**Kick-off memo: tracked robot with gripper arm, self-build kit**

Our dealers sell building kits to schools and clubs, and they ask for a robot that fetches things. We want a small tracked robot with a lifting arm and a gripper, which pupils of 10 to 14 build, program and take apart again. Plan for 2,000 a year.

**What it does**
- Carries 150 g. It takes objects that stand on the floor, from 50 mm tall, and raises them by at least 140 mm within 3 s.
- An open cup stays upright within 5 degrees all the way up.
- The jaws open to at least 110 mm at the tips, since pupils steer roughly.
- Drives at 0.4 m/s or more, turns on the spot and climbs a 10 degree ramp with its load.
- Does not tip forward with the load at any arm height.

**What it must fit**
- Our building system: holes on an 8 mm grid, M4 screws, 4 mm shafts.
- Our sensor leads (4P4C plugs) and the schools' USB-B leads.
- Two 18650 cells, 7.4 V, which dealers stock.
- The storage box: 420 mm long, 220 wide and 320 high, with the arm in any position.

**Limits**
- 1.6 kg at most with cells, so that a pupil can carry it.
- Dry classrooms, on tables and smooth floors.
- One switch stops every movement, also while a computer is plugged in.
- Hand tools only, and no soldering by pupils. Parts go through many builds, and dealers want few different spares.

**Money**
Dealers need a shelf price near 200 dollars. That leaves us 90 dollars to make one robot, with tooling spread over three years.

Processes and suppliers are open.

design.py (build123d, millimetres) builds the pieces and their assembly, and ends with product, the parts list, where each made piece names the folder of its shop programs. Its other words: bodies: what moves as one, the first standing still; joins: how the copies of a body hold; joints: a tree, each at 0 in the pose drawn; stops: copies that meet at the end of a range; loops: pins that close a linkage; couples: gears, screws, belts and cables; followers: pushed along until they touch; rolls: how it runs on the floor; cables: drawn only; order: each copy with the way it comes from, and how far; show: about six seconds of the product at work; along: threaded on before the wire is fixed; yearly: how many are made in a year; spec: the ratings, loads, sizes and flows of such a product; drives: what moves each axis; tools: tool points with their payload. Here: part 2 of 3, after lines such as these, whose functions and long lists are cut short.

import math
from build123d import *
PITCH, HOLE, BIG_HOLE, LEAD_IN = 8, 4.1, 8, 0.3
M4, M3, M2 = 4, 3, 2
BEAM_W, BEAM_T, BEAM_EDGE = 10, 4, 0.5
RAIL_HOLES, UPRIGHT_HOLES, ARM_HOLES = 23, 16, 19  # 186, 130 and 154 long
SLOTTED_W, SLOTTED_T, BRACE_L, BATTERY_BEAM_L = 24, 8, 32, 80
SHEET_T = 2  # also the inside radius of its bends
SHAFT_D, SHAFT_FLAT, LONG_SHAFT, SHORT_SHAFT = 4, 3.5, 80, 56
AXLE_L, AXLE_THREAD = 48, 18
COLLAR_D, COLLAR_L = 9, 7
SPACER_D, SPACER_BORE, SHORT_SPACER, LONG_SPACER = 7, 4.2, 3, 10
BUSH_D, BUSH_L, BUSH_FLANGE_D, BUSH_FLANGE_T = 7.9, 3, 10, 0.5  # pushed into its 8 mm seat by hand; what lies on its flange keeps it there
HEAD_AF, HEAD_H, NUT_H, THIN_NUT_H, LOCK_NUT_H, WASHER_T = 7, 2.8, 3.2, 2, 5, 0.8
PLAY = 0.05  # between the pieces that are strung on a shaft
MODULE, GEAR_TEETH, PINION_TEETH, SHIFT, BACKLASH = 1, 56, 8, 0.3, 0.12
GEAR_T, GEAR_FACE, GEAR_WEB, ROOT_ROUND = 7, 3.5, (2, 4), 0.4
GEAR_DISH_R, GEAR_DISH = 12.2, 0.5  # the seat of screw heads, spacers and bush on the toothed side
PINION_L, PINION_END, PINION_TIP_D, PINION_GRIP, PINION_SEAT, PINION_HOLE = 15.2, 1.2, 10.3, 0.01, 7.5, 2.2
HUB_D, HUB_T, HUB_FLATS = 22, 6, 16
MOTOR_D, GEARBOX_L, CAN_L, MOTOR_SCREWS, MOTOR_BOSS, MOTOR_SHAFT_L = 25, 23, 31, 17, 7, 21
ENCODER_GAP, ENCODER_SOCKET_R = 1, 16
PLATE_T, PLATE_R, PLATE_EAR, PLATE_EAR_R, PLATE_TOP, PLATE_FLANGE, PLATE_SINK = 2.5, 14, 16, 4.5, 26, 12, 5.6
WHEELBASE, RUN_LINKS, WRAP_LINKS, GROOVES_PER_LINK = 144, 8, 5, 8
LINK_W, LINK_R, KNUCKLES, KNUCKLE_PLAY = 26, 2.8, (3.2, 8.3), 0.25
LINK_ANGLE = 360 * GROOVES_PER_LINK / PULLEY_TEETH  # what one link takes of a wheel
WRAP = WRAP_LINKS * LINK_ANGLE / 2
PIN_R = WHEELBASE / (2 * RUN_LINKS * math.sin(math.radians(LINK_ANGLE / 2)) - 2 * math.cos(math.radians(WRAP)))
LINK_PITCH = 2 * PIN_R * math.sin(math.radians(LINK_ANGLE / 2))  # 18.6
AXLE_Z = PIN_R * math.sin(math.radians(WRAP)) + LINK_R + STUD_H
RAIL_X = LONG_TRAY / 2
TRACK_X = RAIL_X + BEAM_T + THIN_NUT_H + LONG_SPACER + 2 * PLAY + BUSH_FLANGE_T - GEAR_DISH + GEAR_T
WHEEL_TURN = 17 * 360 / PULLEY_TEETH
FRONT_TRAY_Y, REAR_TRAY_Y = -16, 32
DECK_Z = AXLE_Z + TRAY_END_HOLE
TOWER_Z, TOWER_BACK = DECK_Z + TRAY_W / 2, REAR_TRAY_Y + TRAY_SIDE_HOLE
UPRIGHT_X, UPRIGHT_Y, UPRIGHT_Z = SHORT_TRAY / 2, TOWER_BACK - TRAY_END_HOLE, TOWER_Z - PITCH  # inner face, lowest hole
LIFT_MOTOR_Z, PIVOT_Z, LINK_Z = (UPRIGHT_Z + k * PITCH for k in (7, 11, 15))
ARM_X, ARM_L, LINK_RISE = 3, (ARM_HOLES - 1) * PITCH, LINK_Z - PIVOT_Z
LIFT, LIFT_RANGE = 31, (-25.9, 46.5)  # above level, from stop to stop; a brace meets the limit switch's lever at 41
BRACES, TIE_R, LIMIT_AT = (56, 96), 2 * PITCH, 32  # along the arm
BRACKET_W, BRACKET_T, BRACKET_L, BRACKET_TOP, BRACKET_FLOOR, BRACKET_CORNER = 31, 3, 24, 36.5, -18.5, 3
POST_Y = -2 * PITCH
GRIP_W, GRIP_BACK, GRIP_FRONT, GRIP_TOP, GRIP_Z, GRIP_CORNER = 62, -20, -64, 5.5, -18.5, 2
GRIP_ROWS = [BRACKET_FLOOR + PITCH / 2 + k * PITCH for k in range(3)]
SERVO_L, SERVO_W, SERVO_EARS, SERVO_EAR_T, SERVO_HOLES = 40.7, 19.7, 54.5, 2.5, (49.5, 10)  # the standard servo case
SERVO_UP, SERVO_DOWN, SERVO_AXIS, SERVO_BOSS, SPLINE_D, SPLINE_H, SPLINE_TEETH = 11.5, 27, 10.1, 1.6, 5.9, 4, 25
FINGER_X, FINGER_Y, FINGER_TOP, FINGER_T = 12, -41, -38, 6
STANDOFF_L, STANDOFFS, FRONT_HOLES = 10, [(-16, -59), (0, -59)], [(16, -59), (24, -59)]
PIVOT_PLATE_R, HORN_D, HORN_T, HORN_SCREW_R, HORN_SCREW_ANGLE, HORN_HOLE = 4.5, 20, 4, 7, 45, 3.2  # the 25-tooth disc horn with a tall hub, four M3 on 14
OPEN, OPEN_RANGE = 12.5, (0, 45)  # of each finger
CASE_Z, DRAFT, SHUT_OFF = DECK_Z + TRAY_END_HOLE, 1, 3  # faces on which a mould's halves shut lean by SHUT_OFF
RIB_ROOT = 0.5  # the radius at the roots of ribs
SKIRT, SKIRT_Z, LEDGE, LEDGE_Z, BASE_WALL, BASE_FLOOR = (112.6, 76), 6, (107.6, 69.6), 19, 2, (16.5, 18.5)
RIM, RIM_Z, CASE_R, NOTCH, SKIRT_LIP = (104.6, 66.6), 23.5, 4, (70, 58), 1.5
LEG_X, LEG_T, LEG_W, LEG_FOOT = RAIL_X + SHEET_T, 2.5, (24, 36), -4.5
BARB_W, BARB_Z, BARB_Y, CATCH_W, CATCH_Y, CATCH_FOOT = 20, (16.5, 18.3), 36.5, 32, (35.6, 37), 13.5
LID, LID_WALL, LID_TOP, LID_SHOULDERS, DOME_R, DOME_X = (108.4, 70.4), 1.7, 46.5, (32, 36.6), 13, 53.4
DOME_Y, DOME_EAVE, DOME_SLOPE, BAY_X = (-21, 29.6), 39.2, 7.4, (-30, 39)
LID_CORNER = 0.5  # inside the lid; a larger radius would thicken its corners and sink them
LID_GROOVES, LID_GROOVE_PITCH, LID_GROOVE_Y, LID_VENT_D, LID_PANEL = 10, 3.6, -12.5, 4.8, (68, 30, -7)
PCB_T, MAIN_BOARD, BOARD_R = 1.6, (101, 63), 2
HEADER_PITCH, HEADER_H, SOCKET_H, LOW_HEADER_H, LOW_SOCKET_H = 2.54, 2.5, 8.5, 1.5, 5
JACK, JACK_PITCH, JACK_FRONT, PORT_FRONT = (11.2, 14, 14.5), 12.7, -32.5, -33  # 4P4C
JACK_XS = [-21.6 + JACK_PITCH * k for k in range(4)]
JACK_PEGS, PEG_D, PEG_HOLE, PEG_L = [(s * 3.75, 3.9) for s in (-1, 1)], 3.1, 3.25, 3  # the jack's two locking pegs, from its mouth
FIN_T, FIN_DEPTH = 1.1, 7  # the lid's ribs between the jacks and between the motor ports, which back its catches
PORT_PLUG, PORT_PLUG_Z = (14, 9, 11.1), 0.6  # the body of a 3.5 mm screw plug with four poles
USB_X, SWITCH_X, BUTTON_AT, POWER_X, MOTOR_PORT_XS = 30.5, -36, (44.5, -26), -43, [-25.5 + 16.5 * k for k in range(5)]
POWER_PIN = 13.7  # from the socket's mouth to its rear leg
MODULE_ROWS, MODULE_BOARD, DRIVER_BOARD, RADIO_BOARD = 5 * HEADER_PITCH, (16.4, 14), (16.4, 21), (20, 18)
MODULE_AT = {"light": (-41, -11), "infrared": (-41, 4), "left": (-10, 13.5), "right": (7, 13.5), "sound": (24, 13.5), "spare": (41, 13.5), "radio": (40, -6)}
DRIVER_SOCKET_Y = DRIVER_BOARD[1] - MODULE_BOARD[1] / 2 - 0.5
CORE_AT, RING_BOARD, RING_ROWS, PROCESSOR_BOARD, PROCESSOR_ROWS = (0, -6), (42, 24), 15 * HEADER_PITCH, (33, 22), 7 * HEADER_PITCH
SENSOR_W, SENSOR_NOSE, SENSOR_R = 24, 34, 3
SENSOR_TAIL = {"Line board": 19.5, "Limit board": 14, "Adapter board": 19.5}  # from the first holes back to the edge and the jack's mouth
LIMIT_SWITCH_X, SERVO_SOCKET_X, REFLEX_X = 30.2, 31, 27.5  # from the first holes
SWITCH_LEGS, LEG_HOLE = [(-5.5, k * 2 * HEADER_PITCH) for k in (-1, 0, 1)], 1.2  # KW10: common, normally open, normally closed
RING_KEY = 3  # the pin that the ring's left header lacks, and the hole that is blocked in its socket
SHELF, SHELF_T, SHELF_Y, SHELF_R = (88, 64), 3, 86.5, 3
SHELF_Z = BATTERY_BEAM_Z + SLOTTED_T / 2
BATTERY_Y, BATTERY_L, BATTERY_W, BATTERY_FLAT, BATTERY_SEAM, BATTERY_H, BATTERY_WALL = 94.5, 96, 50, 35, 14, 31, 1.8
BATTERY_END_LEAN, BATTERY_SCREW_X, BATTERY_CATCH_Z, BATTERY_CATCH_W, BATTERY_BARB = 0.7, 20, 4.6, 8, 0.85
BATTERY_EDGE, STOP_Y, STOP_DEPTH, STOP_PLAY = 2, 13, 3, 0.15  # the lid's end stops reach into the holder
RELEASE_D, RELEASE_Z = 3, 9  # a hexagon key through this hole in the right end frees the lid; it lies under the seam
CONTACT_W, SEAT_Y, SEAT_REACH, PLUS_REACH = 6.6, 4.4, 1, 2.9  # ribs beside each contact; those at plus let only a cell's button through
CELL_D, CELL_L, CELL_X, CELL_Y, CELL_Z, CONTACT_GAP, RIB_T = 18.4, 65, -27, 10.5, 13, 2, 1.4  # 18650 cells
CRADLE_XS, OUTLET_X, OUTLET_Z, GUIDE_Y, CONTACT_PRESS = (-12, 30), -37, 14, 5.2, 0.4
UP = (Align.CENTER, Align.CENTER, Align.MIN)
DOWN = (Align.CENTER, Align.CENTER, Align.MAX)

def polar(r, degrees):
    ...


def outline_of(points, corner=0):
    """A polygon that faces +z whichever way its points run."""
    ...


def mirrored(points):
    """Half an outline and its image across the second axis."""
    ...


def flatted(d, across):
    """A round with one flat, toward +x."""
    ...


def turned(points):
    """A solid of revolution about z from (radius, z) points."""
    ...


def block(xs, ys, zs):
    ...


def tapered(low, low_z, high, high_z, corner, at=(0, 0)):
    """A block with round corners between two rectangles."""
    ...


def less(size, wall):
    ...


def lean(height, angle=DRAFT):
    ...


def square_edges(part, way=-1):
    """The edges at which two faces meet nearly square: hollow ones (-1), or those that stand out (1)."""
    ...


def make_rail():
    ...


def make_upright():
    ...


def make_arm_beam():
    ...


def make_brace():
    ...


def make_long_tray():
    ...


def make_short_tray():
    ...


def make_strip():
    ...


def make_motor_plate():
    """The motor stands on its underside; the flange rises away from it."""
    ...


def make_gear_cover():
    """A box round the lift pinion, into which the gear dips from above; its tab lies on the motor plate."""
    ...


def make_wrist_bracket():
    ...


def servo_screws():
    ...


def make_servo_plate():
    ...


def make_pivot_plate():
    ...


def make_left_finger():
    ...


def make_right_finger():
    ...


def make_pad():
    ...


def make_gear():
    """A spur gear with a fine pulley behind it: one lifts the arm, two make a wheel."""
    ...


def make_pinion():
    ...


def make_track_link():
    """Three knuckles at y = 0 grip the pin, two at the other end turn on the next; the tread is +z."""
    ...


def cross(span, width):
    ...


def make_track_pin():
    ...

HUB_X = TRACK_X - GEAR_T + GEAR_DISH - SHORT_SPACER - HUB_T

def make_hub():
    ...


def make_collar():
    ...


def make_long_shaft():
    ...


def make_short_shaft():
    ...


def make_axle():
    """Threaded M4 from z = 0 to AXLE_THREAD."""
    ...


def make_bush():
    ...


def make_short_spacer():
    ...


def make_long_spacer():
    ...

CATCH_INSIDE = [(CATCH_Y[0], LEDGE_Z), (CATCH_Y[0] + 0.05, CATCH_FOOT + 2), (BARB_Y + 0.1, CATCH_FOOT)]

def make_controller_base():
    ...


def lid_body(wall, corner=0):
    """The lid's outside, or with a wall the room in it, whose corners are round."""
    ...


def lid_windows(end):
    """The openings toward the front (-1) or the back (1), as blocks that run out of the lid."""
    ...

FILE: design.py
def make_controller_lid():
    top, arch_x = LID_TOP, DOME_X - DOME_R
    with BuildPart() as groove:
        with BuildSketch(Plane.YZ):
            add(outline_of(mirrored([(0.2, DOME_R - 0.5), (1.1, DOME_R + 0.6)])))
        revolve(axis=Axis.Y, revolution_arc=90)
    with BuildPart() as fins:
        front = [(x + JACK_PITCH / 2, -1, RIM_Z + 0.4) for x in JACK_XS]
        rear = [((a + b) / 2, 1, RIM_Z + PORT[0][2] + 0.3) for a, b in zip(MOTOR_PORT_XS, MOTOR_PORT_XS[1:])]
        for x, end, foot in front + rear:
            size = (FIN_T, 2 * FIN_DEPTH)
            add(tapered(size, foot, less(size, -0.55 * lean(top - foot)), top, 0.2, (x, end * LID[1] / 2)))
        add(lid_body(LID_WALL / 2), mode=Mode.INTERSECT)
    with BuildPart() as part:
        add(lid_body(0))
        add(lid_body(LID_WALL, LID_CORNER), mode=Mode.SUBTRACT)
        add(fins.part)
        grip = [(CATCH_Y[1] + 0.9, CATCH_FOOT), (CATCH_Y[1] + 0.85, CATCH_FOOT + 1), (CATCH_Y[1] + 0.1, CATCH_FOOT + 1.8)]
        catch = [*CATCH_INSIDE, *grip, (CATCH_Y[1], LEDGE_Z + 1.5), (LID[1] / 2 - 0.5, RIM_Z), (LID[1] / 2 - 0.5, LEDGE_Z)]
        for turn in (0, 180):
            with BuildPart():
                extrude(Rot(0, 0, turn) * (Plane.YZ * outline_of(catch)), amount=CATCH_W, both=True)
                extrude(Plane.XZ * outline_of(mirrored([(CATCH_W / 2, CATCH_FOOT - 1), (CATCH_W / 2 - 0.5, RIM_Z + 1)])), amount=LID[1], both=True, mode=Mode.INTERSECT)
        for side, turn in ((1, 0), (-1, 180)):
            with Locations([Location((side * arch_x, LID_GROOVE_Y + k * LID_GROOVE_PITCH, top - DOME_R), turn) for k in range(LID_GROOVES)]):
                add(groove.part, mode=Mode.SUBTRACT)
        with BuildSketch(Plane.XY.offset(top)):
            with Locations((0, LID_PANEL[2])):
                RectangleRounded(*LID_PANEL[:2], 5)
            with Locations([(k * PITCH, DOME_Y[1] - DOME_SLOPE - 6.5) for k in range(-4, 5)]):
                SlotOverall(11, 1.6, rotation=60)
        extrude(amount=-0.5, mode=Mode.SUBTRACT)
        with Locations((*CORE_AT, top)), GridLocations(PITCH, PITCH, 4, 2):
            Hole(LID_VENT_D / 2, LID_WALL + 0.1)
        with Locations((*BUTTON_AT, LID_SHOULDERS[0])):
            Hole(LID_VENT_D / 2, LID_WALL + 0.1)
        add([*lid_windows(-1), *lid_windows(1)], mode=Mode.SUBTRACT)
    return part.part


# ---------------------------------------------------------------- battery case
BULKHEAD_XS = (CELL_X - CONTACT_GAP - RIB_T / 2, CELL_X + CELL_L + CONTACT_GAP + RIB_T / 2)


def battery_shell(end_z, wall):
    """Half of the case from the seam to its floor or top, or with a wall the room in it."""
    way = 1 if end_z > BATTERY_SEAM else -1
    seam, flat = (BATTERY_L - 2 * wall, BATTERY_W - 2.3 * wall), (BATTERY_L - 2 * BATTERY_END_LEAN - 2 * wall, BATTERY_FLAT - 1.2 * wall)
    with BuildPart() as shell:
        add(tapered(seam, BATTERY_SEAM, flat, end_z - way * wall, 3 - wall))
        fillet(shell.edges().group_by(Axis.Z)[-1 if way > 0 else 0], max(BATTERY_EDGE - wall, wall / 2))
    return shell.part


def battery_rib(x, low_z, high_z, root_z):
    """A rib across the case, thicker at its root."""
    tip_z = low_z + high_z - root_z
    return outline_of([(x + u, z) for u, z in mirrored([(RIB_T / 2, tip_z), (RIB_T / 2 + 0.6 * lean(high_z - low_z), root_z)])])


def battery_outlet():
    """The opening for the power socket, half in the holder and half in the lid."""
    size, half, at = (10.8, 14), POWER_SOCKET[2] / 2, (OUTLET_X, BATTERY_W / 2 - 3)
    end = less(size, lean(half, SHUT_OFF))
    return tapered(end, OUTLET_Z - half, size, BATTERY_SEAM, 0.2, at) + tapered(size, BATTERY_SEAM, end, OUTLET_Z + half, 0.2, at)


def battery_notch():
    """For a thumbnail, in the lid's rear edge."""
    return tapered((16, 8), BATTERY_SEAM, (14, 7.8), BATTERY_SEAM + 1.5, 0.2, (0, BATTERY_W / 2))


BATTERY_TAB_X, LEDGE_GAP = BATTERY_L / 2 - BATTERY_WALL - 1.2, 0.25  # outer face of the lid's tabs, and their play to the ledges


def battery_catch_rooms():
    """The room under the ledge at each end, open to the underside."""
    size = (1, BATTERY_CATCH_W + 0.4)
    return [tapered(less(size, -lean(BATTERY_CATCH_Z)), 0, size, BATTERY_CATCH_Z, 0.1, (s * (BATTERY_TAB_X + 0.6), 0)) for s in (-1, 1)]


def battery_release():
    with BuildPart() as hole:
        with Locations(Plane.YZ * Pos(0, RELEASE_Z, -BATTERY_TAB_X)):
            Cylinder(RELEASE_D / 2, BATTERY_L / 2, align=DOWN)
    return hole.part


def make_battery_holder():
    with BuildPart() as ribs:
        for x in CRADLE_XS:
            extrude(Plane.XZ * battery_rib(x, 0, CELL_Z - 3, 0), amount=BATTERY_W, both=True)
        with Locations([(0, s * CELL_Y, CELL_Z) for s in (-1, 1)]):
            Cylinder(CELL_D / 2, BATTERY_L, rotation=(0, 90, 0), mode=Mode.SUBTRACT)
        for x in BULKHEAD_XS:
            extrude(Plane.XZ * battery_rib(x, 0, BATTERY_SEAM, 0), amount=BATTERY_W, both=True)
        for x, way in zip(BULKHEAD_XS, (1, -1)):
            for cell in (-1, 1):
                reach = RIB_T / 2 + (PLUS_REACH if cell != way else SEAT_REACH)
                size = (reach, RIB_T - 0.2)
                for side in (-1, 1):
                    add(tapered(less(size, -0.6 * lean(BATTERY_SEAM)), 0, size, BATTERY_SEAM, 0.2, (x + way * reach / 2, cell * CELL_Y + side * SEAT_Y)))
        with BuildSketch(Plane.YZ.offset(-BATTERY_L / 2)):  # the protection module lies on these
            add([battery_rib(y, 0, BATTERY_SEAM, 0) for y in (-GUIDE_Y, 12)])
            Rectangle(BATTERY_W, 2 * (OUTLET_Z - POWER_SOCKET[2] / 2 - PCB_T), mode=Mode.INTERSECT)
        extrude(amount=BATTERY_L / 2 + BULKHEAD_XS[0])
        for turn, y in ((turn, s * GUIDE_Y) for turn in (0, 180) for s in (-1, 1)):  # the lid's tabs go down between these
            extrude(Rot(0, 0, turn) * (Plane.YZ.offset(BATTERY_TAB_X - 1.2) * battery_rib(y, 0, BATTERY_SEAM, 0)), amount=4)
        add(battery_shell(0, 0.5), mode=Mode.INTERSECT)
    with BuildPart() as part:
        add(battery_shell(0, 0))
        add(battery_shell(0, BATTERY_WALL), mode=Mode.SUBTRACT)
        add(ribs.part)
        fillet(square_edges(part.part), RIB_ROOT)
        with GridLocations(2 * BATTERY_SCREW_X, 0, 2, 1):
            Hole(HOLE / 2)
        ledge = [(BATTERY_TAB_X + x, BATTERY_CATCH_Z + z) for x, z in ((LEDGE_GAP, 0), (1.6, 0), (1.6, 2.8), (LEDGE_GAP, 0.6))]
        for turn in (0, 180):
            extrude(Rot(0, 0, turn) * (Plane.XZ * outline_of(ledge)), amount=BATTERY_CATCH_W / 2, both=True)
        add([battery_outlet(), battery_release(), *battery_catch_rooms()], mode=Mode.SUBTRACT)
    return part.part


def make_battery_lid():
    foot, hook, root = BATTERY_CATCH_Z - 2.4, BATTERY_CATCH_Z - 2 * PLAY, BATTERY_H - 1
    with BuildPart() as tab:  # its square barb locks 0.6 under the ledge in the holder's end
        section = [(-1.1, foot), (0, foot), (BATTERY_BARB, hook - 0.5), (BATTERY_BARB, hook), (0, hook), (0, BATTERY_SEAM), (1.4, BATTERY_SEAM), (0.8, root), (-1.4, root)]
        extrude(Plane.XZ * outline_of([(BATTERY_TAB_X + x, z) for x, z in section]), amount=BATTERY_CATCH_W, both=True)
        extrude(Plane.YZ * outline_of(mirrored([(BATTERY_CATCH_W / 2, foot), (BATTERY_CATCH_W / 2 + lean(root - foot), root)])), amount=BATTERY_L, mode=Mode.INTERSECT)
    with BuildPart() as stop:
        wall, tip = BATTERY_L / 2 - BATTERY_WALL - STOP_PLAY, BATTERY_SEAM - STOP_DEPTH
        section = [(-2.4, tip), (-0.7, tip), (-0.12, tip + 1), (0, BATTERY_SEAM), (1, BATTERY_SEAM), (0.2, root), (-2.8, root)]
        extrude(Plane.XZ * outline_of([(wall + x, z) for x, z in section]), amount=RIB_T, both=True)
        extrude(Plane.YZ * battery_rib(0, tip, root, root), amount=BATTERY_L, mode=Mode.INTERSECT)
    with BuildPart() as ribs:  # hold the contacts and the cells down
        for x in BULKHEAD_XS:
            extrude(Plane.XZ * battery_rib(x, BATTERY_SEAM + 0.45, BATTERY_H, BATTERY_H), amount=BATTERY_W, both=True)
        wires = [(CELL_Y + 1.7, BATTERY_SEAM), (CELL_Y + 1.3, BATTERY_H)]
        extrude(Plane.YZ * outline_of(mirrored(wires)), amount=BATTERY_L, both=True, mode=Mode.SUBTRACT)
        for x in CRADLE_XS:
            extrude(Plane.XZ * battery_rib(x, CELL_Z + CELL_D / 2 + PLAY, BATTERY_H, BATTERY_H), amount=BATTERY_W, both=True)
        add(battery_shell(BATTERY_H, 0.5), mode=Mode.INTERSECT)
    with BuildPart() as part:
        add(battery_shell(BATTERY_H, 0))
        add(battery_shell(BATTERY_H, BATTERY_WALL), mode=Mode.SUBTRACT)
        add([ribs.part, tab.part, Rot(0, 0, 180) * tab.part])
        stops = [Rot(0, 0, turn) * Pos(0, s * STOP_Y) * stop.part for turn in (0, 180) for s in (-1, 1)]
        add([one & battery_shell(BATTERY_H, 0) for one in stops])
        fillet(square_edges(part.part).filter_by_position(Axis.Z, BATTERY_SEAM + PLAY, BATTERY_H), RIB_ROOT)
        add(stops)
        with BuildSketch(Plane.XY.offset(BATTERY_H)):  # thumb grip
            with Locations([(-BATTERY_L / 2 + x, 0) for x in (8, 11, 14)]):
                SlotOverall(14, 1.2, rotation=90)
        extrude(amount=-0.4, mode=Mode.SUBTRACT)
        add(battery_outlet(), mode=Mode.SUBTRACT)
        add(battery_notch(), mode=Mode.SUBTRACT)
    return part.part


# ---------------------------------------------------------------- circuit boards, bare
def board(size, corner=1, at=(0, 0), holes=()):
    """holes: x, y and diameter."""
    with BuildPart() as part:
        with BuildSketch():
            with Locations(at):
                RectangleRounded(*size, corner)
            for x, y, d in holes:
                with Locations((x, y)):
                    Circle(d / 2, mode=Mode.SUBTRACT)
        extrude(amount=PCB_T)
    return part.part


def sensor_holes(columns):
    return [(k * PITCH, y) for k in range(columns) for y in (-PITCH, PITCH)]


def sensor_outline(piece):
    """Size, corner radius and middle."""
    return (SENSOR_NOSE + SENSOR_TAIL[piece], SENSOR_W), SENSOR_R, ((SENSOR_NOSE - SENSOR_TAIL[piece]) / 2, 0)


def sensor_board(piece, columns, more=()):
    screws = [(*at, HOLE + 2 * PLAY) for at in sensor_holes(columns)]
    return board(*sensor_outline(piece), [*screws, *[(y - SENSOR_TAIL[piece], x, PEG_HOLE) for x, y in JACK_PEGS], *more])


DRIVER_MIDDLE = (0, (DRIVER_BOARD[1] - MODULE_BOARD[1]) / 2)


def make_main_board():
    """With the holes for the jacks' pegs, the USB socket's lugs and the power socket's legs."""
    pegs = [(jack + x, JACK_FRONT + y, PEG_HOLE) for jack in JACK_XS for x, y in JACK_PEGS]
    with BuildPart() as part:
        add(board(MAIN_BOARD, BOARD_R, holes=pegs + [(USB_X + s * 6, PORT_FRONT + 10.3, 2.3) for s in (-1, 1)]))
        with Locations((POWER_X, -PORT_FRONT - POWER_PIN)), Locations((0, 0), (0, 6), (-4.7, 3)):
            Hole(0.8)
    return part.part


def make_processor_board():
    return board(PROCESSOR_BOARD, BOARD_R)


def make_ring_board():
    return board(RING_BOARD)


def make_radio_board():
    return board(RADIO_BOARD)


def make_driver_board():
    return board(DRIVER_BOARD, at=DRIVER_MIDDLE)


def make_light_board():
    return board(MODULE_BOARD)


def make_infrared_board():
    return board(MODULE_BOARD)


def make_sound_board():
    return board(MODULE_BOARD)


def make_line_board():
    return sensor_board("Line board", 3)


def make_limit_board():
    return sensor_board("Limit board", 3, [(LIMIT_SWITCH_X + x, y, LEG_HOLE) for x, y in SWITCH_LEGS])


def make_adapter_board():
    return sensor_board("Adapter board", 1)


# ---------------------------------------------------------------- bought: fasteners
def hexagon(across, low, high):
    r = across / math.sqrt(3)
    with BuildPart() as part:
        with BuildSketch(Plane.XY.offset(low)):
            RegularPolygon(r, 6)
        extrude(amount=high - low)
        edge = 0.3 if across > 6 else 0.1
        add(turned([(0, low), (r + 0.05 - 2 * edge, low), (r + 0.05, low + edge), (r + 0.05, high - edge), (r + 0.05 - 2 * edge, high), (0, high)]), mode=Mode.INTERSECT)
    return part.part


def shank(d, length):
    return turned([(0, 0), (d / 2, 0), (d / 2, 0.12 * d - length), (0.38 * d, -length), (0, -length)])


def kit_screw(length):
    """A hexagon head with a hexagon socket in it."""
    with BuildPart() as part:
        add([shank(M4, length), hexagon(HEAD_AF, 0.4, HEAD_H)])
        Cylinder(2.85, 0.4, align=UP)
        with BuildSketch(Plane.XY.offset(HEAD_H)):
            RegularPolygon(1.25, 6, major_radius=False)
        extrude(amount=-2, mode=Mode.SUBTRACT)
    return part.part


def nut(height, collar=0):
    with BuildPart() as part:
        add(hexagon(HEAD_AF, 0, height))
        if collar:
            with Locations((0, 0, height)):
                Cone(3.3, 2.8, collar - height, align=UP)
        Hole(M4 / 2)
    return part.part


def set_screw(length):
    with BuildPart() as part:
        add(shank(M4, length))
        with BuildSketch():
            RegularPolygon(1, 6, major_radius=False)
        extrude(amount=-0.39 * length, mode=Mode.SUBTRACT)
    return part.part


def cross_screw(d, length, head_d, head_h):
    """A pan head, or a countersunk one if it has no height."""
    with BuildPart() as part:
        add(shank(d, length))
        r = head_d / 2
        add(turned([(0, 0), (r, 0), (r, 0.45 * head_h), (0.6 * r, head_h), (0, head_h)] if head_h else [(0, 0), (r, 0), (0, -r)]))
        extrude(Pos(0, 0, head_h) * outline_of(cross(0.9 * d, 0.25 * d)), amount=-0.4 * d, mode=Mode.SUBTRACT)
    return part.part


def make_washer():
    with BuildPart() as part:
        Cylinder(4.5, WASHER_T, align=UP)
        Hole(2.15)
    return part.part


def make_standoff():
    with BuildPart() as part:
        add(hexagon(HEAD_AF, 0, STANDOFF_L))
        Hole(M4 / 2)
    return part.part


# ---------------------------------------------------------------- bought: drives
MOTOR_BACK = -GEARBOX_L - CAN_L
ENCODER_Z = MOTOR_BACK - ENCODER_GAP - PCB_T
LIFT_SOCKET_R, BOSS_H, MOTOR_TAPPED = 11.5, 2.4, 5


def make_motor():
    """Gearbox and can behind the face at z = 0."""
    r, can = MOTOR_D / 2, MOTOR_D / 2 - 0.3
    seam = lambda z: [(r, z + 0.15), (r - 0.2, z), (r, z - 0.15)]
    with BuildPart() as part:
        add(turned([(0, BOSS_H), (MOTOR_BOSS / 2, BOSS_H), (MOTOR_BOSS / 2, 0), (r - 0.4, 0), (r, -0.4), *seam(-3), *seam(2 - GEARBOX_L), (r, -GEARBOX_L), (can - 0.6, -GEARBOX_L),
                    (can, -GEARBOX_L - 0.8), (can, MOTOR_BACK), (3, MOTOR_BACK), (3, MOTOR_BACK - ENCODER_GAP), (0, MOTOR_BACK - ENCODER_GAP)]))
        Cylinder(1, 6 - ENCODER_Z, align=DOWN)  # the rotor's rear stub
        with Locations((0, 0, BOSS_H)):
            Hole(SHAFT_D / 2 + 0.02, BOSS_H + 4)
        with GridLocations(0, MOTOR_SCREWS, 1, 2):
            Hole(M3 / 2, MOTOR_TAPPED)
        with Locations((0, 0, -GEARBOX_L - 13)), PolarLocations(can + 1.2, 2, 60):  # the dents that hold the magnets
            Cylinder(1.7, 9, mode=Mode.SUBTRACT)
        with Locations((0, 0, MOTOR_BACK + 1.5)), PolarLocations(can, 2, 60):  # notches for the end cap
            Box(1.4, 3, 3, mode=Mode.SUBTRACT)
        with Locations((0, 0, -GEARBOX_L - 2.2)), PolarLocations(can, 4, 15):  # stakes at the front of the can
            Box(1, 3, 1.2, mode=Mode.SUBTRACT)
    return part.part


def make_motor_shaft():
    with BuildPart() as part:
        with Locations((0, 0, -4)):
            Cylinder(SHAFT_D / 2, 4 + BOSS_H + 1, align=UP)
        extrude(flatted(SHAFT_D, SHAFT_FLAT), amount=MOTOR_SHAFT_L)
        with Locations((0, 0, MOTOR_SHAFT_L)):
            Hole(M2 / 2, 5)
    return part.part


def encoder_board(tab):
    with BuildPart() as part:
        with BuildSketch(Plane.XY.offset(ENCODER_Z)):
            Circle(MOTOR_D / 2 - 0.3)
            Rectangle(14, tab, align=(Align.CENTER, Align.MAX))
            Circle(1, mode=Mode.SUBTRACT)
        extrude(amount=PCB_T)
        with Locations((0, 0, ENCODER_Z)), PolarLocations(9.5, 2, 45, 180):  # Hall sensors
            Box(1.5, 4, 3, align=DOWN)
    return part.part


def make_magnet():
    with BuildPart() as part:
        with Locations((0, 0, ENCODER_Z - 1)):
            Cylinder(7, 5, align=DOWN)
            Hole(1, 5)
    return part.part


def make_servo():
    """Its output is the z axis; the ears stand on z = 0."""
    middle = SERVO_AXIS - SERVO_L / 2
    with BuildPart() as part:
        with BuildSketch(Plane.XY.offset(-SERVO_DOWN)):
            with Locations((middle, 0)):
                RectangleRounded(SERVO_L, SERVO_W, 1.2)
        extrude(amount=SERVO_DOWN + SERVO_UP)
        chamfer(part.edges().group_by(Axis.Z)[-1], 1)
        with Locations(Pos(SERVO_AXIS - SERVO_L, 0, SERVO_UP) * Rot(0, 45, 0)):  # the slope at the far end of the gear cover
            Box(5, SERVO_W, 10, mode=Mode.SUBTRACT)
        for z in (SERVO_EAR_T + 4, 10 - SERVO_DOWN):  # seams
            with BuildSketch(Plane.XY.offset(z)):
                with Locations((middle, 0)):
                    Rectangle(SERVO_L + 1, SERVO_W + 1)
                    RectangleRounded(SERVO_L - 0.4, SERVO_W - 0.4, 1, mode=Mode.SUBTRACT)
            extrude(amount=0.25, mode=Mode.SUBTRACT)
        with Locations((middle, 0, -SERVO_DOWN)), GridLocations(SERVO_L - 3, SERVO_W - 3, 2, 2):  # seats of the case screws
            Cylinder(2.4, 2, align=UP, mode=Mode.SUBTRACT)
        with BuildSketch():
            with Locations((middle, 0)):
                RectangleRounded(SERVO_EARS + 1, SERVO_W - 1, 1.6)
                with GridLocations(*SERVO_HOLES, 2, 2):
                    Circle(2.2, mode=Mode.SUBTRACT)
        extrude(amount=SERVO_EAR_T)
        with Locations((0, 0, SERVO_UP), (-7, 0, SERVO_UP)):
            Cylinder(6, SERVO_BOSS, align=UP)
        with Locations((0, 0, SERVO_UP + SERVO_BOSS)):
            Hole(SPLINE_D / 2 + 0.05, 3)
        with Locations((SERVO_AXIS + 1.5, 0, 7 - SERVO_DOWN)):  # grommet
            Box(3, 6.5, 4)
    return part.part


def spline():
    return outline_of([polar(SPLINE_D / 2 - 0.3 * (k % 2), 180 * k / SPLINE_TEETH) for k in range(2 * SPLINE_TEETH)])


SPLINE_TOP = SERVO_UP + SERVO_BOSS + SPLINE_H
HORN_TOP = GRIP_Z + SERVO_EAR_T - FINGER_TOP


def make_servo_output():
    with BuildPart() as part:
        with Locations((0, 0, SERVO_UP + SERVO_BOSS)):
            Cylinder(SPLINE_D / 2, 3, align=DOWN)
        extrude(Pos(0, 0, SPLINE_TOP) * spline(), amount=-SPLINE_H)
        with Locations((0, 0, SPLINE_TOP)):
            Hole(M3 / 2, 5.5)
    return part.part


def make_horn():
    with BuildPart() as part:
        neck, disc = SERVO_UP + SERVO_BOSS + 0.6, HORN_TOP - HORN_T
        add(turned([(M3 / 2 + 0.1, neck), (4.6, neck), (4.6, disc), (HORN_D / 2, disc), (HORN_D / 2, HORN_TOP), (3.2, HORN_TOP), (3.2, SPLINE_TOP + 1.5), (M3 / 2 + 0.1, SPLINE_TOP + 1.5)]))
        extrude(Pos(0, 0, SPLINE_TOP) * spline(), amount=-SPLINE_H, mode=Mode.SUBTRACT)
        with PolarLocations(HORN_SCREW_R, 4):
            Hole(M3 / 2)
    return part.part


# ---------------------------------------------------------------- bought: electrical parts; mouths face -y, at y = 0
PLUG_GRIP = 0.03  # by which a plug is larger than its socket


def pin_row(pins, key=None):
    return [(0, (k - (pins - 1) / 2) * HEADER_PITCH) for k in range(pins) if k != key]


def header(pins, body_h, reach, key=None):
    with BuildPart() as part:
        Box(HEADER_PITCH, pins * HEADER_PITCH, body_h, align=UP)
        with Locations(pin_row(pins, key)):
            Box(0.64, 0.64, body_h + reach, align=UP)
    return part.part


def socket(pins, height, key=None):
    with BuildPart() as part:
        Box(HEADER_PITCH, pins * HEADER_PITCH, height, align=UP)
        with Locations((0, 0, 0.8)), Locations(pin_row(pins, key)):
            Box(0.64 - PLUG_GRIP, 0.64, height, align=UP, mode=Mode.SUBTRACT)
    return part.part


def housing(size, mouth, depth, mouth_z):
    with BuildPart() as part:
        add(block((-size[0] / 2, size[0] / 2), (0, size[1]), (0, size[2])))
        add(block((-mouth[0] / 2, mouth[0] / 2), (0, depth), (mouth_z - mouth[1] / 2, mouth_z + mouth[1] / 2)), mode=Mode.SUBTRACT)
    return part.part


def plug(mouth, depth, mouth_z, out, rim=0.5, tight=PLUG_GRIP):
    half = (mouth[0] + tight) / 2
    with BuildPart() as part:
        add(block((-half, half), (-out, depth), (mouth_z - mouth[1] / 2, mouth_z + mouth[1] / 2)))
        if rim:
            add(block((-half - rim, half + rim), (-out, -0.3), (mouth_z - mouth[1] / 2, mouth_z + mouth[1] / 2 + rim)))
    return part.part


JACK_MOUTH, JACK_PLUG_OUT = ((7.7, 6.6), 11, 5.4), 3  # 4P4C
PH6, PH2, PH_PLUG_OUT = ((13.9, 7.6, 4.8), (12.7, 3.6), 5, 2.4), ((5.9, 7.6, 4.8), (4.7, 3.6), 5, 2.4), 3  # JST PH
PORT, PORT_PLUG_OUT = ((15.4, 9.2, 7.2), (13.6, 5), 6.5, 3.8), PORT_PLUG[1]  # 3.5 mm terminal header
POWER_SOCKET, BARREL_D, BARREL_L, BARREL_Z, POWER_PLUG_OUT, POWER_PLUG_UP = (9, 14, 11), 5.5, 9.5, 6.5, 7, 20  # 5.5 x 2.1


def make_jack():
    with BuildPart() as part:
        add(housing(JACK, *JACK_MOUTH))
        add([block((-2.1, 2.1), (0, 1.2), (8, 10.6)), block((-2.1, 2.1), (1.2, 11), (8, 11.6))], mode=Mode.SUBTRACT)
        with Locations(JACK_PEGS):
            Cylinder(PEG_D / 2, PEG_L, align=DOWN)
        chamfer(part.edges().group_by(Axis.Z)[0], 0.6)
    return part.part

def make_port_plug():
    (w, out, h), low = PORT_PLUG, PORT_PLUG_Z
    with BuildPart() as part:
        add([plug(*PORT[1:], out, 0), block((-w / 2, w / 2), (-out, 0), (low, low + h))])
        with Locations((0, -0.6 * out, low + h)), GridLocations(w / 4, 0, 4, 1):  # wells of the screws
            Hole(1.3, 1.5)
        with Locations((0, -out, PORT[3])), GridLocations(w / 4, 0, 4, 1):  # mouths for the wires
            Box(2.4, 6, 2.8, mode=Mode.SUBTRACT)
    return part.part


def make_jack_plug():
    with BuildPart() as part:
        add(plug(*JACK_MOUTH, JACK_PLUG_OUT, 0, 0))
        latch = [(11, 8.6), (11, 9.3), (1.3, 11.1), (1.3, 10.5), (-2.5, 10.5), (-2.5, 9.9), (3.5, 9.9), (9.5, 8.9), (9.5, 8.6)]
        extrude(Plane.YZ * outline_of(latch), amount=1.6, both=True)
    return part.part


def make_usb_socket():
    with BuildPart() as part:  # USB-B
        add(block((-6, 6), (0, 16), (0, 11)))
        extrude(Plane.XZ * outline_of(mirrored([(4.2, 1.6), (4.2, 7.8), (2.8, 9.4)])), amount=-9, mode=Mode.SUBTRACT)
        add(block((-2.8, 2.8), (0.8, 9), (3.9, 7.1)))
    return part.part


def make_slide_switch():
    with BuildPart() as part:
        add([block((-5.8, 5.8), (3, 8), (0, 6.4)), block((-2.5, 2.5), (-3, 3), (1.2, 5.2))])
        with Locations((0, -3, 3.2)), GridLocations(1, 0, 4, 1):  # the knob's ribs
            Box(0.4, 0.6, 4, mode=Mode.SUBTRACT)
    return part.part


def make_power_socket():
    with BuildPart() as part:
        add(block((-POWER_SOCKET[0] / 2, POWER_SOCKET[0] / 2), (0, POWER_SOCKET[1]), (0, POWER_SOCKET[2])))
        fillet(part.edges().filter_by(Axis.Y).group_by(Axis.Z)[-1], 3)
        with Locations(Plane.XZ * Pos(0, BARREL_Z)):
            Cylinder((BARREL_D - PLUG_GRIP) / 2, BARREL_L, align=DOWN, mode=Mode.SUBTRACT)
    return part.part


def make_power_plug():
    with BuildPart() as part:
        with Locations(Plane.XZ * Pos(0, BARREL_Z)):
            Cylinder(BARREL_D / 2, BARREL_L, align=DOWN)
            Cylinder(4.3, POWER_PLUG_OUT + 4.5, align=UP)
        ribs = [p for z in range(9, POWER_PLUG_UP - 1, 2) for p in ((3.6, z), (3.6, z + 1.2), (2.6, z + 1.2), (2.6, z + 2))]
        with Locations((0, -POWER_PLUG_OUT, BARREL_Z)):
            add(turned([(0, 0), (3.9, 0), (3.9, 8.5), *ribs, (2.4, POWER_PLUG_UP), (0, POWER_PLUG_UP)]))
    return part.part


def make_protection_module():
    with BuildPart() as part:
        add([make_power_socket(), block((-5, 5), (5.8, 33), (-PCB_T, 0)), block((-2, 2), (20, 25), (0, 1.5))])
    return part.part


def make_cell():
    r = CELL_D / 2
    return turned([(0, 0), (r - 0.4, 0), (r, 0.5), (r, CELL_L - 1.7), (r - 0.4, CELL_L - 1.2), (3.3, CELL_L - 1.2), (3.3, CELL_L), (0, CELL_L)])


def make_contact():
    """Clips over a bulkhead's top edge at z = 0; its barb and its tongue are drawn unsprung, into the bulkhead and the cell."""
    a, t, nose = RIB_T / 2, 0.3, RIB_T / 2 + CONTACT_GAP + CONTACT_PRESS
    section = [(-a - 0.02, -5), (0.2 - a, -3.8), (-a - 0.01, -3.8), (-a, 0), (a, 0), (a + 0.02, -7), (a + 1, -7), (nose, -1.6), (nose, -0.6), (a + 1.1, 2.5), (a + 1.1 - t, 2.4), (nose - t, -0.65), (nose - t, -1.55),
               (a + 1 - 0.25, t - 7), (a + t, t - 7), (a + t, t), (-a - t, t), (-a - t, -5)]
    with BuildPart() as part:
        extrude(Plane.XZ * outline_of(section), amount=CONTACT_W / 2, both=True)
    return part.part


def make_reflex_sensor():
    with BuildPart() as part:  # TCRT5000
        Box(10.2, 5.8, 6, align=UP)
        with Locations((0, 0, 6)), GridLocations(4.4, 0, 2, 1):
            Cone(1.5, 0.9, 1, align=UP)
    return part.part


MICRO, LEVER_T, LEVER_PIVOT, LEVER_Z, LEVER_SWING = (6.5, 12.8, 5.8), 0.3, (2.2, -5.4), (1.3, 4.5), 12


def make_microswitch():
    with BuildPart() as part:
        Box(*MICRO, align=UP)
        chamfer(part.edges().filter_by(Axis.Z), 0.4)
        with Locations((1.5 - MICRO[0] / 2, 0)), GridLocations(0, 6.5, 1, 2):
            Hole(1)
        x, y = LEVER_PIVOT
        add(block((x - 0.55, MICRO[0]), (y - 0.5, y + 0.7), LEVER_Z), mode=Mode.SUBTRACT)
        for x, y in SWITCH_LEGS:
            add([block((x, -MICRO[0] / 2), (y - 0.45, y + 0.45), (2.7, 3.1)), block((x - 0.2, x + 0.2), (y - 0.45, y + 0.45), (-PCB_T - 1, 3.1))])
    return part.part


def make_microswitch_lever():
    x, root, y = MICRO[0] / 2, LEVER_PIVOT[0], LEVER_PIVOT[1] - LEVER_T / 2
    strip = [(root, y), (x + 0.55, y), (x + 2.8, 5.3), (x + 2.8 - LEVER_T, 5.35), (x + 0.3, y + LEVER_T), (root, y + LEVER_T)]
    with BuildPart() as part:
        with BuildSketch(Plane.XY.offset(LEVER_Z[0])):
            add(outline_of(strip))
            with Locations(LEVER_PIVOT):
                Circle(0.5)
        extrude(amount=LEVER_Z[1] - LEVER_Z[0])
    return part.part


# ---------------------------------------------------------------- where the pieces stand
def across(x, y, z, angle=0, way=1):
    """A place whose z runs across the robot, toward way; its x points forward, raised by angle."""
    forward, up = polar(1, angle)
    return Plane(origin=(x, y, z), x_dir=(0, -forward, up), z_dir=(way, 0, 0)).location


def on_arm(along, pivot_z=PIVOT_Z, above=0):
    """y and z of a point on the arm, or on the upper link."""
    (a, b), (c, d) = polar(along, LIFT), polar(above, LIFT + 90)
    return UPRIGHT_Y - a - c, pivot_z + b + d


def spot(place, *point):
    return list((place * Pos(*point)).position)


def heading(place, *way):
    return list(Vector(spot(place, *way)) - place.position)


def track_places():
    """The links of the left track, from the rear of the top run forward."""
    y, z, slope, places = WHEELBASE / 2 + polar(PIN_R, WRAP)[0], AXLE_Z + polar(PIN_R, WRAP)[1], 0, []
    for run in (180, 360):
        for slope in [run] * RUN_LINKS + [run + 90 + (k - WRAP_LINKS // 2) * LINK_ANGLE for k in range(WRAP_LINKS)]:
            dy, dz = polar(1, slope)
            places.append(Plane(origin=(TRACK_X, y, z), x_dir=(-1, 0, 0), z_dir=(0, dz, -dy)).location)
            y, z = y + LINK_PITCH * dy, z + LINK_PITCH * dz
    return places


FLIP, TURN = Rot(180, 0, 0), Rot(0, 0, 180)
SIDES = (Location(), TURN)  # the right side is the left one turned round
both = lambda *places: [side * place for side in SIDES for place in places]
LINKS = track_places()
RAIL_OUT, UPRIGHT_OUT, WHEEL_IN, WHEEL_OUT = RAIL_X + BEAM_T, UPRIGHT_X + BEAM_T, TRACK_X - GEAR_T, TRACK_X + GEAR_T
SEAT_IN, SEAT_OUT = WHEEL_IN + GEAR_DISH, WHEEL_OUT - GEAR_DISH
drive = lambda x, way=1: across(x, -WHEELBASE / 2, AXLE_Z, WHEEL_TURN, way)
idler = lambda x, way=1: across(x, WHEELBASE / 2, AXLE_Z, WHEEL_TURN, way)
DRIVE_PLATE = across(RAIL_X - PLATE_T, -WHEELBASE / 2, AXLE_Z, 180)
HUB = drive(HUB_X) * Rot(0, 0, 90)
IDLER_COLLAR = idler(SEAT_OUT + BUSH_FLANGE_T + PLAY)
TOWER = Plane(origin=(0, TOWER_BACK, TOWER_Z), x_dir=(1, 0, 0), z_dir=(0, -1, 0)).location
LIFT_PLATE = across(UPRIGHT_OUT + PLATE_T, UPRIGHT_Y, LIFT_MOTOR_Z, 90, -1)
RATIO = GEAR_TEETH // PINION_TEETH
pinion = lambda x: across(x, UPRIGHT_Y, LIFT_MOTOR_Z, 90 + 180 / PINION_TEETH - RATIO * (LIFT + 90), -1)
PINION_TIP_X = UPRIGHT_OUT + PLATE_T - MOTOR_SHAFT_L - PINION_END
ARM_IN, ARM_OUT = BRACE_L / 2, BRACE_L / 2 + BEAM_T
arm = lambda x, along=0, way=1: across(ARM_X + x, *on_arm(along), LIFT, way)
link = lambda x, along=0, way=1: across(ARM_X + x, *on_arm(along, LINK_Z), LIFT, way)
WRIST = Pos(ARM_X, *on_arm(ARM_L))
POST = WRIST * Plane(origin=(0, POST_Y, BRACKET_FLOOR), x_dir=(0, 0, 1), z_dir=(0, 1, 0)).location
SERVO = WRIST * Pos(FINGER_X, FINGER_Y, GRIP_Z + SERVO_EAR_T) * FLIP
LEFT_FINGER = WRIST * Pos(FINGER_X, FINGER_Y, FINGER_TOP) * Rot(0, 0, OPEN - 90) * FLIP
RIGHT_FINGER = WRIST * Pos(-FINGER_X, FINGER_Y, FINGER_TOP - FINGER_T) * Rot(0, 0, -OPEN - 90)
HORN = LEFT_FINGER * Pos(0, 0, -HORN_TOP) * Rot(0, 0, HORN_SCREW_ANGLE)
PIVOT_PLATE_Z = GRIP_Z - 2 * SHEET_T - STANDOFF_L
finger_pivot = lambda z: WRIST * Pos(-FINGER_X, FINGER_Y, z)
UNDER_FINGER = FINGER_TOP - FINGER_T - BUSH_FLANGE_T - PLAY
# Collars on the flatted shafts: main pivot, upper pivot, lower and upper wrist
collar_at = lambda x, y, z: across(x, y, z, 90)
COLLARS = [collar_at(x, UPRIGHT_Y, PIVOT_Z) for x in (PLAY - UPRIGHT_X, ARM_X + ARM_IN - COLLAR_L - PLAY)]
COLLARS += [collar_at(x, UPRIGHT_Y, LINK_Z) for x in (PLAY - UPRIGHT_X, ARM_X + BEAM_T / 2 + PLAY, UPRIGHT_X - COLLAR_L - PLAY)]
COLLARS += [WRIST * collar_at(x, 0, z) for z, out in ((0, ARM_OUT), (LINK_RISE, BRACKET_W / 2)) for x in (-out - COLLAR_L - PLAY, out + PLAY)]
LINK_SPACERS_X = ARM_X - BEAM_T / 2 - PLAY
CASE = Pos(0, FRONT_TRAY_Y, CASE_Z)
MAIN = CASE * Pos(0, 0, RIM_Z)  # the top of the main board
STACK, LOW_STACK = HEADER_H + SOCKET_H, LOW_HEADER_H + LOW_SOCKET_H
module = lambda name: MAIN * Pos(*MODULE_AT[name], STACK)
PLUGGED = [name for name in MODULE_AT if name != "spare"]
RING, PROCESSOR = MAIN * Pos(*CORE_AT, STACK), MAIN * Pos(*CORE_AT, LOW_STACK)
processor_row = lambda place, side: place * Pos(0, side * PROCESSOR_ROWS / 2) * Rot(0, 0, 90)  # one header and one socket key the processor
DRIVER_SOCKETS = [module(name) * Pos(0, DRIVER_SOCKET_Y, PCB_T) * TURN for name in ("left", "right")]
ENCODER_SOCKETS = both(DRIVE_PLATE * Pos(0, -ENCODER_SOCKET_R - 4.6, ENCODER_Z) * Rot(0, 180, 0))
LIFT_SOCKET = LIFT_PLATE * Rot(0, 0, -90) * Pos(0, -LIFT_SOCKET_R, ENCODER_Z) * Rot(0, 180, 0)
MOTOR_PORTS = [MAIN * Pos(x, -PORT_FRONT) * TURN for x in MOTOR_PORT_XS]
LINE = across(PCB_T - UPRIGHT_X, UPRIGHT_Y, LIFT_MOTOR_Z + PITCH, 0, -1)
ADAPTER = across(-UPRIGHT_OUT, UPRIGHT_Y, PIVOT_Z + PITCH, 0, -1)
LIMIT = across(ARM_X - BEAM_T / 2, *on_arm(LIMIT_AT, LINK_Z, 2 * PITCH), LIFT - 90, -1)
LIMIT_SWITCH = LIMIT * Pos(LIMIT_SWITCH_X, 0, PCB_T)
JACKS = [MAIN * Pos(x, JACK_FRONT) for x in JACK_XS] + [b * Pos(-tail, 0, PCB_T) * Rot(0, 0, -90) for b, tail in zip((LINE, LIMIT, ADAPTER), SENSOR_TAIL.values())]
SERVO_SOCKET = ADAPTER * Pos(SERVO_SOCKET_X, 0, PCB_T) * Rot(0, 0, 90)
SERVO_PLUG = ((9.9, 9, 5.8), (8.3, 4.2), 6, 2.9)
BATTERY = Pos(0, BATTERY_Y, SHELF_Z + SHELF_T)
POWER_SOCKETS = [MAIN * Pos(POWER_X, -PORT_FRONT) * TURN, BATTERY * Pos(OUTLET_X, BATTERY_W / 2 - 1, OUTLET_Z - POWER_SOCKET[2] / 2) * TURN]
CONTACTS = [BATTERY * Pos(x, s * CELL_Y, BATTERY_SEAM) * turn for x, turn in zip(BULKHEAD_XS, SIDES) for s in (-1, 1)]
SHELF_SCREWS = [(s * PITCH, SHELF_Y - SHELF[1] / 2 + k * PITCH) for k in (0.5, 1.5) for s in (-1, 1)]
POST_SCREWS = [WRIST * Pos(s * PITCH, GRIP_BACK + SLOTTED_T, z) * Rot(-90, 0, 0) * Rot(0, 0, 15) for z in GRIP_ROWS[1:] for s in (-1, 1)]
BOARD_NUTS = [LINE * Pos(0, s * PITCH) for s in (-1, 1)] + [LIMIT * Pos(2 * PITCH, s * PITCH, -BEAM_T) for s in (-1, 1)] + [ADAPTER * Pos(0, PITCH, -BEAM_T)]

if __name__ == "__main__":
    screw = {length: kit_screw(length) for length in (6, 8, 10, 14, 20)}
    plain_nut, lock_nut, grub, washer = nut(NUT_H), nut(NUT_H, LOCK_NUT_H), set_screw(3), make_washer()
    gear, track_link, pin, bush, collar = make_gear(), make_track_link(), make_track_pin(), make_bush(), make_collar()
    long_tray, arm_beam, brace, motor_plate = make_long_tray(), make_arm_beam(), make_brace(), make_motor_plate()
    short_spacer, long_spacer, motor, motor_shaft, pad = make_short_spacer(), make_long_spacer(), make_motor(), make_motor_shaft(), make_pad()
    sunk_screw, header_5, socket_5, ph_socket = cross_screw(M3, 6, PLATE_SINK, 0), header(5, HEADER_H, 6), socket(5, SOCKET_H), housing(*PH6)
    copies = lambda piece, places: [place * piece for place in places]
    assembly = Compound(children=[
        # chassis
        *copies(long_tray, [Pos(0, y, DECK_Z) * Rot(0, 180, 0) for y in (FRONT_TRAY_Y, REAR_TRAY_Y)] + [Pos(0, FRONT_TRAY_Y, DECK_Z)]),  # Long tray
        *copies(make_rail(), both(across(RAIL_X + BEAM_T / 2, (RAIL_HOLES - 1) * PITCH / 2, AXLE_Z))),  # Rail
        *copies(screw[8], [across(s * RAIL_OUT, y + k * PITCH, AXLE_Z, 0, s) for s in (1, -1) for y in (FRONT_TRAY_Y, REAR_TRAY_Y) for k in (-1, 1)]),  # Rail screw
        *copies(screw[8], [Pos(0, FRONT_TRAY_Y, DECK_Z) * turn * Pos(-k * PITCH, 0, SHEET_T) for turn in (Location(), Rot(0, 180, 0)) for k in (3, 5)]),  # Carrier screw
        *copies(motor_plate, [*both(DRIVE_PLATE), LIFT_PLATE]),  # Motor plate
        *copies(sunk_screw, [p * Pos(0, s * MOTOR_SCREWS / 2, PLATE_T) for p in (*both(DRIVE_PLATE), LIFT_PLATE) for s in (-1, 1)]),  # Motor screw
        *copies(screw[8], [p * Pos(s * PLATE_EAR, 0, PLATE_T + BEAM_T) for p in (*both(DRIVE_PLATE), LIFT_PLATE) for s in (-1, 1)]),  # Plate screw
        *copies(motor, both(DRIVE_PLATE)),  # Track motor
        *copies(motor_shaft, both(drive(RAIL_X - PLATE_T) * Rot(0, 0, 90))),  # Track motor shaft
        *copies(encoder_board(ENCODER_SOCKET_R + 1), both(DRIVE_PLATE)),  # Encoder board
        *copies(make_magnet(), both(DRIVE_PLATE)),  # Encoder magnet
        *copies(ph_socket, ENCODER_SOCKETS),  # Encoder socket
        # wheels and tracks
        *copies(make_hub(), both(HUB)),  # Hub
        *copies(set_screw(5), both(HUB * Pos(SHAFT_FLAT - SHAFT_D / 2 + 5, 0, HUB_T / 2) * Rot(0, 90, 0))),  # Hub set screw
        *copies(gear, both(drive(WHEEL_IN), drive(WHEEL_OUT, -1), idler(WHEEL_IN), idler(WHEEL_OUT, -1))),  # Gear
        *copies(short_spacer, both(*[drive(SEAT_IN - SHORT_SPACER) * Pos(s * PITCH, 0) for s in (-1, 1)])),  # Short spacer
        *copies(screw[20], both(*[drive(SEAT_OUT) * Pos(s * PITCH, 0) for s in (-1, 1)])),  # Wheel screw
        *copies(make_axle(), both(IDLER_COLLAR * Pos(0, 0, COLLAR_L - AXLE_L))),  # Axle
        *copies(plain_nut, both(idler(RAIL_X, -1))),  # Axle nut
        *copies(nut(THIN_NUT_H), both(idler(RAIL_OUT))),  # Axle thin nut
        *copies(long_spacer, both(idler(RAIL_OUT + THIN_NUT_H + PLAY))),  # Long spacer
        *copies(bush, both(idler(SEAT_IN, -1), idler(SEAT_OUT))),  # Bush
        *copies(collar, [*both(IDLER_COLLAR), *COLLARS]),  # Collar
        *copies(grub, [c * Pos(r + 3, 0, COLLAR_L / 2) * Rot(0, 90, 0) for cs, r in ((both(IDLER_COLLAR), SHAFT_D / 2), (COLLARS, SHAFT_FLAT - SHAFT_D / 2)) for c in cs]),  # Set screw
        *copies(track_link, both(*LINKS)),  # Track link
        *copies(pin, both(*[p * Pos(-LINK_W / 2, 0) * Rot(0, -90, 0) for p in LINKS])),  # Track pin
        # uprights and lift drive
        TOWER * make_short_tray(),  # Short tray-1
        *copies(screw[10], [Pos(s * PITCH, REAR_TRAY_Y, DECK_Z + SHEET_T) for s in (-1, 1)]),  # Tower screw
        *copies(lock_nut, [Pos(s * PITCH, REAR_TRAY_Y, DECK_Z - SHEET_T) * FLIP for s in (-1, 1)]),  # Tower nut
        *copies(make_upright(), [across(s * (UPRIGHT_X + BEAM_T / 2), UPRIGHT_Y, UPRIGHT_Z, 90) for s in (1, -1)]),  # Upright
        *copies(screw[8], [across(s * UPRIGHT_OUT, UPRIGHT_Y, TOWER_Z + k * PITCH, 0, s) for s in (1, -1) for k in (-1, 1)]),  # Upright screw
        LIFT_PLATE * motor,  # Lift motor-1
        pinion(UPRIGHT_OUT + PLATE_T) * motor_shaft,  # Lift motor shaft-1
        LIFT_PLATE * Rot(0, 0, -90) * encoder_board(LIFT_SOCKET_R),  # Lift motor board-1
        LIFT_SOCKET * housing(*PH2),  # Lift motor socket-1
        pinion(PINION_TIP_X + PINION_L) * make_pinion(),  # Pinion-1
        pinion(PINION_TIP_X) * cross_screw(M2, 4, 4, 1.6),  # Pinion screw-1
        Pos(UPRIGHT_OUT, UPRIGHT_Y, LIFT_MOTOR_Z) * make_gear_cover(),  # Gear cover-1
        *copies(screw[6], [LIFT_PLATE * Pos(s * PITCH, 2 * PITCH) * FLIP for s in (-1, 1)]),  # Cover screw
        # arm
        *copies(arm_beam, [arm(ARM_IN + BEAM_T / 2), arm(-ARM_IN - BEAM_T / 2), link(0)]),  # Arm beam
        *copies(brace, [Pos(ARM_X - ARM_IN, *on_arm(along)) * Rot(-LIFT, 0, 0) for along in BRACES]),  # Brace
        *copies(screw[8], [arm(s * ARM_OUT, along + k * PITCH, s) for s in (1, -1) for along in BRACES for k in (-1, 1)]),  # Brace screw
        arm(ARM_OUT) * gear,  # Gear
        arm(ARM_OUT + GEAR_T) * bush,  # Bush
        arm(ARM_IN - SHORT_SPACER, TIE_R) * short_spacer,  # Short spacer
        arm(ARM_IN - SHORT_SPACER, TIE_R, -1) * screw[20],  # Gear screw-1
        arm(ARM_OUT + GEAR_T, TIE_R) * lock_nut,  # Gear nut-1
        *copies(make_long_shaft(), [collar_at(-LONG_SHAFT / 2, UPRIGHT_Y, z) for z in (PIVOT_Z, LINK_Z)]),  # Long shaft
        arm(ARM_OUT + GEAR_T + BUSH_FLANGE_T + PLAY) * short_spacer,  # Short spacer
        *copies(short_spacer, [across(LINK_SPACERS_X - 2 * LONG_SPACER - k * SHORT_SPACER, UPRIGHT_Y, LINK_Z) for k in (1, 2)]),  # Short spacer
        *copies(long_spacer, [across(LINK_SPACERS_X - k * LONG_SPACER, UPRIGHT_Y, LINK_Z) for k in (1, 2)]),  # Long spacer
        *copies(washer, [across(LINK_SPACERS_X - 2 * (LONG_SPACER + SHORT_SPACER) - k * (WASHER_T + 2 * PLAY), UPRIGHT_Y, LINK_Z) for k in (1, 2)]),  # Shim
        # wrist and gripper
        WRIST * make_wrist_bracket(),  # Wrist bracket-1
        *copies(make_short_shaft(), [WRIST * collar_at(-SHORT_SHAFT / 2, 0, z) for z in (0, LINK_RISE)]),  # Short shaft
        *copies(long_spacer, [WRIST * across(s * BEAM_T / 2, 0, LINK_RISE, 0, s) for s in (1, -1)]),  # Long spacer
        POST * brace,  # Brace
        *copies(screw[8], [WRIST * Pos(s * PITCH, POST_Y, BRACKET_FLOOR - BRACKET_T) * FLIP for s in (-1, 1)]),  # Bracket screw
        WRIST * make_servo_plate(),  # Servo plate-1
        *copies(screw[14], POST_SCREWS),  # Gripper screw
        *copies(plain_nut, [p * Pos(0, 0, -SHEET_T - SLOTTED_T) * FLIP for p in POST_SCREWS]),  # Gripper nut
        SERVO * make_servo(),  # Servo-1
        HORN * make_servo_output(),  # Servo output-1
        *copies(screw[8], [WRIST * Pos(*at, GRIP_Z + SERVO_EAR_T) * Rot(0, 0, 90) for at in servo_screws()]),  # Servo screw
        HORN * make_horn(),  # Horn-1
        HORN * Pos(0, 0, SPLINE_TOP + 1.5) * cross_screw(M3, 6, 5.6, 2.4),  # Horn screw-1
        LEFT_FINGER * make_left_finger(),  # Left finger-1
        *copies(cross_screw(M3, 10, 5.6, 2.4), [HORN * Pos(s * HORN_SCREW_R, 0, HORN_TOP + FINGER_T) for s in (-1, 1)]),  # Finger screw
        RIGHT_FINGER * make_right_finger(),  # Right finger-1
        *copies(pad, [LEFT_FINGER, RIGHT_FINGER]),  # Pad
        *copies(bush, [RIGHT_FINGER * Pos(0, 0, FINGER_T), RIGHT_FINGER * FLIP]),  # Bush
        *copies(make_standoff(), [WRIST * Pos(*at, PIVOT_PLATE_Z + SHEET_T) for at in STANDOFFS]),  # Standoff
        *copies(screw[6], [WRIST * Pos(*at, z) * turn for z, turn in ((GRIP_Z, Location()), (PIVOT_PLATE_Z, FLIP)) for at in STANDOFFS]),  # Standoff screw
        WRIST * Pos(0, 0, PIVOT_PLATE_Z) * make_pivot_plate(),  # Pivot plate-1
        finger_pivot(PIVOT_PLATE_Z + SHEET_T) * screw[20],  # Pivot screw-1
        finger_pivot(PIVOT_PLATE_Z) * FLIP * plain_nut,  # Pivot nut-1
        *copies(washer, [finger_pivot(z) * FLIP for z in (PIVOT_PLATE_Z - NUT_H - 0.15, PIVOT_PLATE_Z - NUT_H - 0.15 - WASHER_T, UNDER_FINGER)]),  # Washer
        finger_pivot(UNDER_FINGER - WASHER_T) * FLIP * lock_nut,  # Pivot lock nut-1
        # controller
        *copies(make_strip(), [across(s * RAIL_X, FRONT_TRAY_Y, CASE_Z, 0, s) for s in (1, -1)]),  # Strip
        CASE * make_controller_base(),  # Controller base-1
        *copies(screw[8], [across(s * (LEG_X + LEG_T), FRONT_TRAY_Y + k * PITCH, CASE_Z, 0, s) for s in (1, -1) for k in (-1, 1)]),  # Case screw
        CASE * make_controller_lid(),  # Controller lid-1
        MAIN * Pos(0, 0, -PCB_T) * make_main_board(),  # Main board-1
        *copies(make_jack(), JACKS),  # Jack
        MAIN * Pos(USB_X, PORT_FRONT) * make_usb_socket(),  # USB socket-1
        MAIN * Pos(SWITCH_X, PORT_FRONT) * make_slide_switch(),  # Power switch-1
        POWER_SOCKETS[0] * make_power_socket(),  # Power socket-1
        *copies(housing(*PORT), MOTOR_PORTS),  # Motor port
        *copies(socket_5, [MAIN * Pos(x - MODULE_ROWS / 2, y) for x, y in MODULE_AT.values()] + [module(n) * Pos(MODULE_ROWS / 2, 0) * FLIP for n in PLUGGED]),  # Module socket
        *copies(header_5, [MAIN * Pos(x + MODULE_ROWS / 2, y) for x, y in MODULE_AT.values()] + [module(n) * Pos(-MODULE_ROWS / 2, 0) * FLIP for n in PLUGGED]),  # Module header
        MAIN * Pos(*CORE_AT) * Pos(RING_ROWS / 2, 0) * socket(7, SOCKET_H),  # Ring socket-1
        RING * Pos(RING_ROWS / 2, 0) * FLIP * header(7, HEADER_H, 6),  # Ring header-1
        MAIN * Pos(*CORE_AT) * Pos(-RING_ROWS / 2, 0) * socket(7, SOCKET_H, RING_KEY),  # Keyed socket-1
        RING * Pos(-RING_ROWS / 2, 0) * FLIP * header(7, HEADER_H, 6, RING_KEY),  # Keyed header-1
        *copies(header(12, LOW_HEADER_H, 4), [processor_row(MAIN * Pos(*CORE_AT), -1), processor_row(PROCESSOR, 1) * FLIP]),  # Processor header
        *copies(socket(12, LOW_SOCKET_H), [processor_row(PROCESSOR, -1) * FLIP, processor_row(MAIN * Pos(*CORE_AT), 1)]),  # Processor socket
        PROCESSOR * make_processor_board(),  # Processor board-1
        RING * make_ring_board(),  # Ring board-1
        module("light") * make_light_board(),  # Light board-1
        module("infrared") * make_infrared_board(),  # Infrared board-1
        *copies(make_driver_board(), [module("left"), module("right")]),  # Driver board
        module("sound") * make_sound_board(),  # Sound board-1
        module("radio") * make_radio_board(),  # Radio board-1
